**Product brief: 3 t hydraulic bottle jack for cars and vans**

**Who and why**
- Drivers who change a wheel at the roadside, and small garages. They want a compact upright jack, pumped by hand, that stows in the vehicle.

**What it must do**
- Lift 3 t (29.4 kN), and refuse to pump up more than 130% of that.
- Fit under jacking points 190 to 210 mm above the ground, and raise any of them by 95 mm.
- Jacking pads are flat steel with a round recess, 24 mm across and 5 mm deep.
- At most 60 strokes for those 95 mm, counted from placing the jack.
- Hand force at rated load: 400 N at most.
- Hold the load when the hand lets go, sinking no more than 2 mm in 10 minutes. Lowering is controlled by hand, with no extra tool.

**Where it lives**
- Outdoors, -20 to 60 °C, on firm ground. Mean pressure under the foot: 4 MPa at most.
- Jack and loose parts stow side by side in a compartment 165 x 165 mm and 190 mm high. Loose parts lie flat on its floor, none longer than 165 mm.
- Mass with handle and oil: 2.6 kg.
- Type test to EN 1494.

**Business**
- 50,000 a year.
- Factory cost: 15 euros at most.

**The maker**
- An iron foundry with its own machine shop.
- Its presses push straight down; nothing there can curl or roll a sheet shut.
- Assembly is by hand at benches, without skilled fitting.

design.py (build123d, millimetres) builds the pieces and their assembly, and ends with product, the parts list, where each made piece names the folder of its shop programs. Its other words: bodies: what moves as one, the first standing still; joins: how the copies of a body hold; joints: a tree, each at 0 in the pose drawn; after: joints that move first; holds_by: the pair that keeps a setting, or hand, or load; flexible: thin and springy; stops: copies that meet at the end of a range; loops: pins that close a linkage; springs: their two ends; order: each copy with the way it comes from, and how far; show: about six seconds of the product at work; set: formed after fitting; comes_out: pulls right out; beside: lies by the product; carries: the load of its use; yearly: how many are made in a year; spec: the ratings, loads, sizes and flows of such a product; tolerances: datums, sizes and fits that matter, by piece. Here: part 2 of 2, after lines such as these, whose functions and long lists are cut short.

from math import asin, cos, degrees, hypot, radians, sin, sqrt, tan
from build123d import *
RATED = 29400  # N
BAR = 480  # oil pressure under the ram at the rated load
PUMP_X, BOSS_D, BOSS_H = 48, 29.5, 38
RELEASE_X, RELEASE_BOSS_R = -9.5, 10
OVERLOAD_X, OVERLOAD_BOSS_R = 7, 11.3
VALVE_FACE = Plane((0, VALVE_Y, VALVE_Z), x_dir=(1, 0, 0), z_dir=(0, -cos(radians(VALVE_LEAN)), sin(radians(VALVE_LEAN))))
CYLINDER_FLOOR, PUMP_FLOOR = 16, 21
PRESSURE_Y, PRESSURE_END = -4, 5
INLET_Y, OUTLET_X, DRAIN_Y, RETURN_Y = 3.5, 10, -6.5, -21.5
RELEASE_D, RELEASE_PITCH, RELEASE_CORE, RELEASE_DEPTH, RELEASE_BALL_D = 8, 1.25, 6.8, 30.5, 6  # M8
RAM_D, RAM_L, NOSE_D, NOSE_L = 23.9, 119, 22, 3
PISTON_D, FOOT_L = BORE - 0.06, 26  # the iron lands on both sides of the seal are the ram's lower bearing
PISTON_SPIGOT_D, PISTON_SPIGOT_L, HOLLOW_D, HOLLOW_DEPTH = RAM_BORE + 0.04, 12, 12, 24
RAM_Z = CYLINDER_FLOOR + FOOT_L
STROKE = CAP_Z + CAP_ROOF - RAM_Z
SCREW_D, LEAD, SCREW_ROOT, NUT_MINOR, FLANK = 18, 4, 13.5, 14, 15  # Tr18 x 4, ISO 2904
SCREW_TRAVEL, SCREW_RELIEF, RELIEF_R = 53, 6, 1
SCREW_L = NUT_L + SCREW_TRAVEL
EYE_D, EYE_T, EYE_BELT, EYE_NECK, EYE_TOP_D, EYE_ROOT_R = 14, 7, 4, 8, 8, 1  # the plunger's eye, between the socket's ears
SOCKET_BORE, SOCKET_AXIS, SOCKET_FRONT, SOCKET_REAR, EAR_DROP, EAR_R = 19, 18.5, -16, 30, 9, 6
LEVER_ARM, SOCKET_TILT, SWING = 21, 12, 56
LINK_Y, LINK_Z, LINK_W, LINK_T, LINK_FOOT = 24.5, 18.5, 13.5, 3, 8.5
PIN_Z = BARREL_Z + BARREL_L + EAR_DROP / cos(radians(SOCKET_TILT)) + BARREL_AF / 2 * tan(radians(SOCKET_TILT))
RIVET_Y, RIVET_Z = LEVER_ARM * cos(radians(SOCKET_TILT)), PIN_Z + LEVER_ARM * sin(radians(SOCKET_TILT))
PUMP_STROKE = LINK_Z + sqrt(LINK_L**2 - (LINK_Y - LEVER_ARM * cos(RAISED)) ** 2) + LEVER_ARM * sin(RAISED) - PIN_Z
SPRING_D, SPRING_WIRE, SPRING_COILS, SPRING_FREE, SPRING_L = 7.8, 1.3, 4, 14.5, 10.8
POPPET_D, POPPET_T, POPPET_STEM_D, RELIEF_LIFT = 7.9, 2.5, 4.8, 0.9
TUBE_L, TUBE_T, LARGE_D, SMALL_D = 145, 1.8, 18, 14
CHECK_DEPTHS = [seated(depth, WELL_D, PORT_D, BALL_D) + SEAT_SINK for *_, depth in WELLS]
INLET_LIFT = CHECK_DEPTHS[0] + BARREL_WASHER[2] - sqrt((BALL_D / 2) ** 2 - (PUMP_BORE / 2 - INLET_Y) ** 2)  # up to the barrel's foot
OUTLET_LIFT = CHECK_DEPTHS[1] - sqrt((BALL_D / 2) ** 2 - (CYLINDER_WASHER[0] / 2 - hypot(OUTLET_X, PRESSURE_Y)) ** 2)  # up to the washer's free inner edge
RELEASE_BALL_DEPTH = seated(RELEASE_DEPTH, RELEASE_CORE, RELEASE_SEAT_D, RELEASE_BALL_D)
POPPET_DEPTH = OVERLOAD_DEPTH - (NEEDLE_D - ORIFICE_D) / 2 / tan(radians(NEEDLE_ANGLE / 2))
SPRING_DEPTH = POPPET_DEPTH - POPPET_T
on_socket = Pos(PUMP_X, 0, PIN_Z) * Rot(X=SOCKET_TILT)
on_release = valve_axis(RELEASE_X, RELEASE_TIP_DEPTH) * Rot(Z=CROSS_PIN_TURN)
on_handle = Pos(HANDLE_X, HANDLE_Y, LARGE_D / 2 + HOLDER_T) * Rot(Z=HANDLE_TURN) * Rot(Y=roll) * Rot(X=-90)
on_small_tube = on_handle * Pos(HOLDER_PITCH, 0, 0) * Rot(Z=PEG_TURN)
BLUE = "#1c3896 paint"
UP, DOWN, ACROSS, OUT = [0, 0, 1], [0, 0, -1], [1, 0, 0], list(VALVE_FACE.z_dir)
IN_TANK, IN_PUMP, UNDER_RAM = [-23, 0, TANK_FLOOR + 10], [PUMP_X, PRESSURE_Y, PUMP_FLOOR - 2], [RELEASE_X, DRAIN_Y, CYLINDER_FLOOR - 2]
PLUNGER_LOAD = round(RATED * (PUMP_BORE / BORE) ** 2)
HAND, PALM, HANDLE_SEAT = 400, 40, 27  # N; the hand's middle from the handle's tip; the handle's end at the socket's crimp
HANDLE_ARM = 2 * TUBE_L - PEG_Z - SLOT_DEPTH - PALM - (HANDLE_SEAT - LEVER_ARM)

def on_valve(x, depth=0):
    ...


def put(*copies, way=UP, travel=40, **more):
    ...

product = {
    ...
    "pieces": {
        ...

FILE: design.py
        "Piston backup ring": {"bought": "scarf-cut back-up ring 22 x 28 x 1.5, acetal", "material": "acetal (POM)", "finish": "white plastic", "flexible": True},
        "Cylinder washer": {"bought": "copper sealing washer 24 x 34 x 2", "material": "copper", "finish": "copper"},
        "Barrel washer": {"bought": "copper sealing washer DIN 7603 A 14 x 18 x 1.5", "material": "copper", "finish": "copper"},
        "Cover washer": {"bought": "nylon sealing washer 10 x 14 x 1", "material": "PA6", "finish": "black plastic"},
        "Strainer": {"bought": "push-in suction strainer 6 mm, 100 mesh in a nitrile frame", "material": "rubber NBR", "finish": "black rubber"},  # drawn without its mesh

        "Cross pin": {"bought": "grooved pin ISO 8742 3 x 20", "material": "free-cutting steel 11SMnPb30", "finish": BLUE},  # its ridges bite into the drilled hole; drawn plain
        "Handle peg": {"bought": "grooved pin ISO 8744 4 x 20", "material": "free-cutting steel 11SMnPb30", "finish": BLUE},  # its ridges bite into both walls; drawn plain
        "Rivet": {"bought": "RIVET 6x15", "finish": BLUE},  # set to a stop, so that the link plates turn on it
        "Long clevis pin": {"bought": "clevis pin ISO 2341 B 6 x 26, hardened and tempered", "material": "steel C45", "finish": BLUE},
        "Short clevis pin": {"bought": "clevis pin ISO 2341 B 6 x 22, hardened and tempered", "material": "steel C45", "finish": BLUE},
        "Split pin": {"bought": "split pin ISO 1234 1.6 x 14", "material": "mild steel S235", "finish": "blackened steel", "set": True},
    },
    "bodies": {
        "frame": ["Base-1"],
        "ram": ["Ram-1", "Piston head-1", "Piston backup ring-1", "Cup seal-1"],
        "saddle": ["Extension screw-1", "Stop washer-1", "Stop screw, thread lock-1"],
        "right link": ["Link plate-1"],
        "left link": ["Link plate-2"],
        "socket": ["Socket right half-1", "Socket left half-1", "Rivet-1", "Long clevis pin-1", "Split pin-1"],  # both clevis pins float in their holes
        "plunger": ["Plunger-1", "Plunger O ring-1", "Backup ring-1"],
        "release screw": ["Release screw-1", "Stem O ring-1", "Cross pin-1"],
        "inlet ball": ["Check ball-1"],
        "outlet ball": ["Check ball-2"],
        "release ball": ["Release ball-1"],
        "poppet": ["Overload poppet-1"],
    },
    "joins": [
        ["Strainer-1", "Base-1", "press"],
        ["Filler plug-1", "Shell-1", "snap"],
        ["Piston head-1", "Ram-1", "press"],  # with retaining compound
        ["Cross pin-1", "Release screw-1", "press"],
        ["Socket right half-1", "Socket left half-1", "weld"],  # from outside, along crown, fin and tail; the pin holes are drilled in line afterwards
        ["Handle peg-1", "Small handle tube-1", "press"],
        *[[f"Handle holder-{n}", f"{size} handle tube-1", "press"] for n in (1, 2) for size in ("Large", "Small")],  # pushed on for storage, and pulled off by hand
    ],

    "joints": [
        # The plunger's oil lifts the ram and the shut valves hold it; it can also turn in its seal
        {"name": "lift", "type": "slide", "on": "frame", "moves": "ram", "at": [0, 0, RAM_Z], "axis": UP, "range": [0, STROKE], "holds_by": "load"},
        {"name": "extend", "type": "screw", "on": "ram", "moves": "saddle", "at": [0, 0, RAM_Z + RAM_L], "axis": UP, "pitch": LEAD, "range": [0, 360 * SCREW_TRAVEL / LEAD]},
        {"name": "plunger", "type": "slide", "on": "frame", "moves": "plunger", "at": [PUMP_X, 0, PIN_Z], "axis": UP, "range": [0, PUMP_STROKE]},
        {"name": "pump", "type": "hinge", "on": "plunger", "moves": "socket", "at": [PUMP_X, 0, PIN_Z], "axis": [-1, 0, 0], "range": [0, SWING], "holds_by": "hand"},
        *[{"name": f"{side} rock", "type": "hinge", "on": "frame", "moves": f"{side} link", "at": [PUMP_X, LINK_Y, LINK_Z], "axis": ACROSS} for side in ("right", "left")],
        {"name": "release", "type": "screw", "on": "frame", "moves": "release screw", "at": on_valve(RELEASE_X), "axis": OUT, "pitch": RELEASE_PITCH, "range": [0, 9 * 360], "comes_out": True},
        {"name": "drain", "type": "slide", "on": "frame", "moves": "release ball", "at": on_valve(RELEASE_X, RELEASE_BALL_DEPTH), "axis": OUT, "range": [0, RELEASE_PITCH], "after": {"release": 360}, "holds_by": "load"},
        {"name": "inlet", "type": "slide", "on": "frame", "moves": "inlet ball", "at": [PUMP_X, INLET_Y, PUMP_FLOOR - CHECK_DEPTHS[0]], "axis": UP, "range": [0, INLET_LIFT], "holds_by": "load"},
        {"name": "outlet", "type": "slide", "on": "frame", "moves": "outlet ball", "at": [OUTLET_X, PRESSURE_Y, CYLINDER_FLOOR - CHECK_DEPTHS[1]], "axis": UP, "range": [0, OUTLET_LIFT], "holds_by": "load"},
        {"name": "overload", "type": "slide", "on": "frame", "moves": "poppet", "at": on_valve(OVERLOAD_X, POPPET_DEPTH), "axis": OUT, "range": [0, RELIEF_LIFT], "holds_by": "load"},
    ],
    "loops": [{"between": [f"{side} link", "socket"], "at": [PUMP_X, RIVET_Y, RIVET_Z], "axis": ACROSS} for side in ("right", "left")],
    "stops": [
        {"joint": "lift", "at": 0, "between": ["Piston head-1", "Base-1"]},
        {"joint": "lift", "at": STROKE, "between": ["Piston head-1", "Cap-1"]},  # the overload valve limits this to 34 kN
        {"joint": "extend", "at": 0, "between": ["Extension screw-1", "Ram-1"]},
        {"joint": "extend", "at": 360 * SCREW_TRAVEL / LEAD, "between": ["Stop washer-1", "Ram-1"]},
        {"joint": "pump", "at": 0, "between": ["Socket right half-1", "Pump barrel-1"]},
        {"joint": "pump", "at": SWING, "between": ["Socket right half-1", "Link plate-1"]},  # and the left half's tail on the left plate
        {"joint": "release", "at": 0, "between": ["Release screw-1", "Release ball-1"]},
        {"joint": "inlet", "at": INLET_LIFT, "between": ["Check ball-1", "Pump barrel-1"]},
        {"joint": "outlet", "at": OUTLET_LIFT, "between": ["Check ball-2", "Cylinder washer-1"]},
        {"joint": "overload", "at": RELIEF_LIFT, "between": ["Overload poppet-1", "Overload adjuster, thread lock-1"]},
    ],
    "springs": [{"copy": "Overload spring-1", "from": ["poppet", on_valve(OVERLOAD_X, SPRING_DEPTH)], "to": ["frame", on_valve(OVERLOAD_X, SPRING_DEPTH - SPRING_L)]}],
    "order": [
        put("Base-1"),
        put("Gallery plug-1", "Gallery plug-2", way=ACROSS),
        *[put(f"{name}-1", way=OUT, travel=50) for name in ("Overload poppet", "Overload spring", "Overload adjuster, thread lock", "Cover washer", "Overload cover")],
        put("Release ball-1", way=OUT, travel=50),  # struck once with a punch, which coins its seat
        {"group": "release valve", "steps": [put("Release screw-1"), put("Stem O ring-1", way=list(-VALVE_FACE.z_dir)), put("Cross pin-1", way=list(Plane(on_release).x_dir))]},
        put("@release valve", way=OUT),
        put("Check ball-1", "Check ball-2", "Strainer-1"),  # each ball is struck once, which coins its seat
        put("Barrel washer-1", "Cylinder washer-1"),
        put("Pump barrel-1"),
        put("Cylinder-1"),  # 250 N m, by a stud driver on its upper thread
        {"group": "lifting ram", "steps": [
            put("Ram-1"),
            put("Extension screw-1", travel=SCREW_L + 5, lead=LEAD, at=[0, 0, RAM_Z + RAM_L]),
            put("Stop washer-1", way=DOWN, travel=60),
            put("Stop screw, thread lock-1", way=DOWN, travel=60),  # with a long key through the ram's open foot
            put("Piston head-1", way=DOWN),
            put("Piston backup ring-1", way=DOWN),
            put("Cup seal-1", way=DOWN)]},  # warmed in oil, and pushed over the lower land on a fitting cone
        put("@lifting ram", travel=140),
        put("Lower gasket-1", travel=145),
        put("Shell-1", travel=145),
        {"group": "top", "steps": [put("Cap-1"), put("Cap O ring-1"), put("Upper gasket-1", way=DOWN)]},
        put("@top"),  # with thread lock and oiled gaskets, half a turn past their first touch
        {"group": "pump plunger", "steps": [put("Plunger-1"), put("Backup ring-1", way=DOWN), put("Plunger O ring-1", way=DOWN)]},
        put("@pump plunger", travel=50),
        {"group": "handle socket", "steps": [put("Socket left half-1"), put("Socket right half-1", way=ACROSS)]},
        {"group": "lever", "steps": [put("Link plate-2"), put("Link plate-1", way=ACROSS), put("@handle socket"), put("Rivet-1", way=ACROSS)]},
        {"put": ["@lever"], "path": [list(Plane(on_socket).z_dir * (EAR_DROP + EYE_BELT)), [0, 0, 70]]},  # the ears slip over the eye at the socket's tilt
        put("Long clevis pin-1", "Short clevis pin-1", way=ACROSS),
        put("Split pin-1", "Split pin-2", travel=12),
        put("Filler plug-1", way=[0, 1, 0]),  # after filling with oil to this hole and bleeding; the oil is no piece
        {"group": "handle", "steps": [
            put("Small handle tube-1"),
            put("Handle peg-1", way=list(-Plane(on_small_tube).x_dir)),
            put("Handle holder-1", way=list(-Plane(on_handle).z_dir)),
            put("Large handle tube-1", way=list(Plane(on_handle).z_dir), travel=TUBE_L),
            put("Handle holder-2", way=list(Plane(on_handle).z_dir))]},
        put("@handle"),
    ],
    "tolerances": {
        "Base": {"datums": [[0, 0, CYLINDER_FLOOR]]},
        "Piston head": {"features": [{"at": [PISTON_D / 2, 0, FOOT_L - 5], "size": "h7"}, {"at": [PISTON_SPIGOT_D / 2, 0, FOOT_L + 5], "size": "h6"}]},
    },
    # In use the tubes are joined by the bayonet and stand loose in the socket; the notched end turns the release screw
    "beside": ["Large handle tube-1", "Small handle tube-1", "Handle peg-1", "Handle holder-1", "Handle holder-2"],
    "carries": [{"on": ["Extension screw-1"], "newtons": RATED}],
    "show": [
        {"move": {"extend": 2700}, "seconds": 1},
        *[step for n in (1, 2, 3) for step in (
            {"move": {"pump": SWING, "inlet": INLET_LIFT, "outlet": 0}, "seconds": 0.5},
            {"move": {"pump": 0, "inlet": 0, "outlet": OUTLET_LIFT, "lift": 30 * n}, "seconds": 0.6})],
        {"move": {"release": 360, "outlet": 0}, "seconds": 0.5},
        {"move": {"drain": RELEASE_PITCH}, "seconds": 0.1},
        {"move": {"lift": 0}, "seconds": 1},
        {"move": {"drain": 0}, "seconds": 0.1},
        {"move": {"release": 0, "extend": 0}, "seconds": 0.7},
    ],
    "spec": {
        "grams": 2600,
        "use": "vehicle, outdoor",
        "celsius": [-20, 60],
        "work": [{"drive": "pump", "by": "arm", "out": "plunger", "travel": 18, "newtons": PLUNGER_LOAD, "rated": HAND * HANDLE_ARM}],
        "loads": [
            {"on": "Extension screw-1", "newtons": RATED, "way": DOWN},
            {"in": "Cylinder-1", "bar": BAR},
            {"in": "Pump barrel-1", "bar": BAR},
            {"joint": "pump", "newton_metres": PLUNGER_LOAD * LEVER_ARM / 1000},
        ],
        "flows": [
            {"of": "hydraulic oil", "bar": 1, "in": IN_TANK, "out": IN_PUMP, "open": {"inlet": INLET_LIFT}, "shut": {"inlet": 0}},
            {"of": "hydraulic oil", "bar": BAR, "in": IN_PUMP, "out": UNDER_RAM, "open": {"outlet": OUTLET_LIFT}, "shut": {"outlet": 0}},
            {"of": "hydraulic oil", "bar": BAR, "in": UNDER_RAM, "out": IN_TANK, "open": {"release": 360, "drain": RELEASE_PITCH}, "shut": {"release": 0, "drain": 0}},
            {"of": "hydraulic oil", "bar": round(1.15 * BAR), "in": IN_PUMP, "out": IN_TANK, "open": {"overload": RELIEF_LIFT}, "shut": {"overload": 0}},
        ],
    },
}
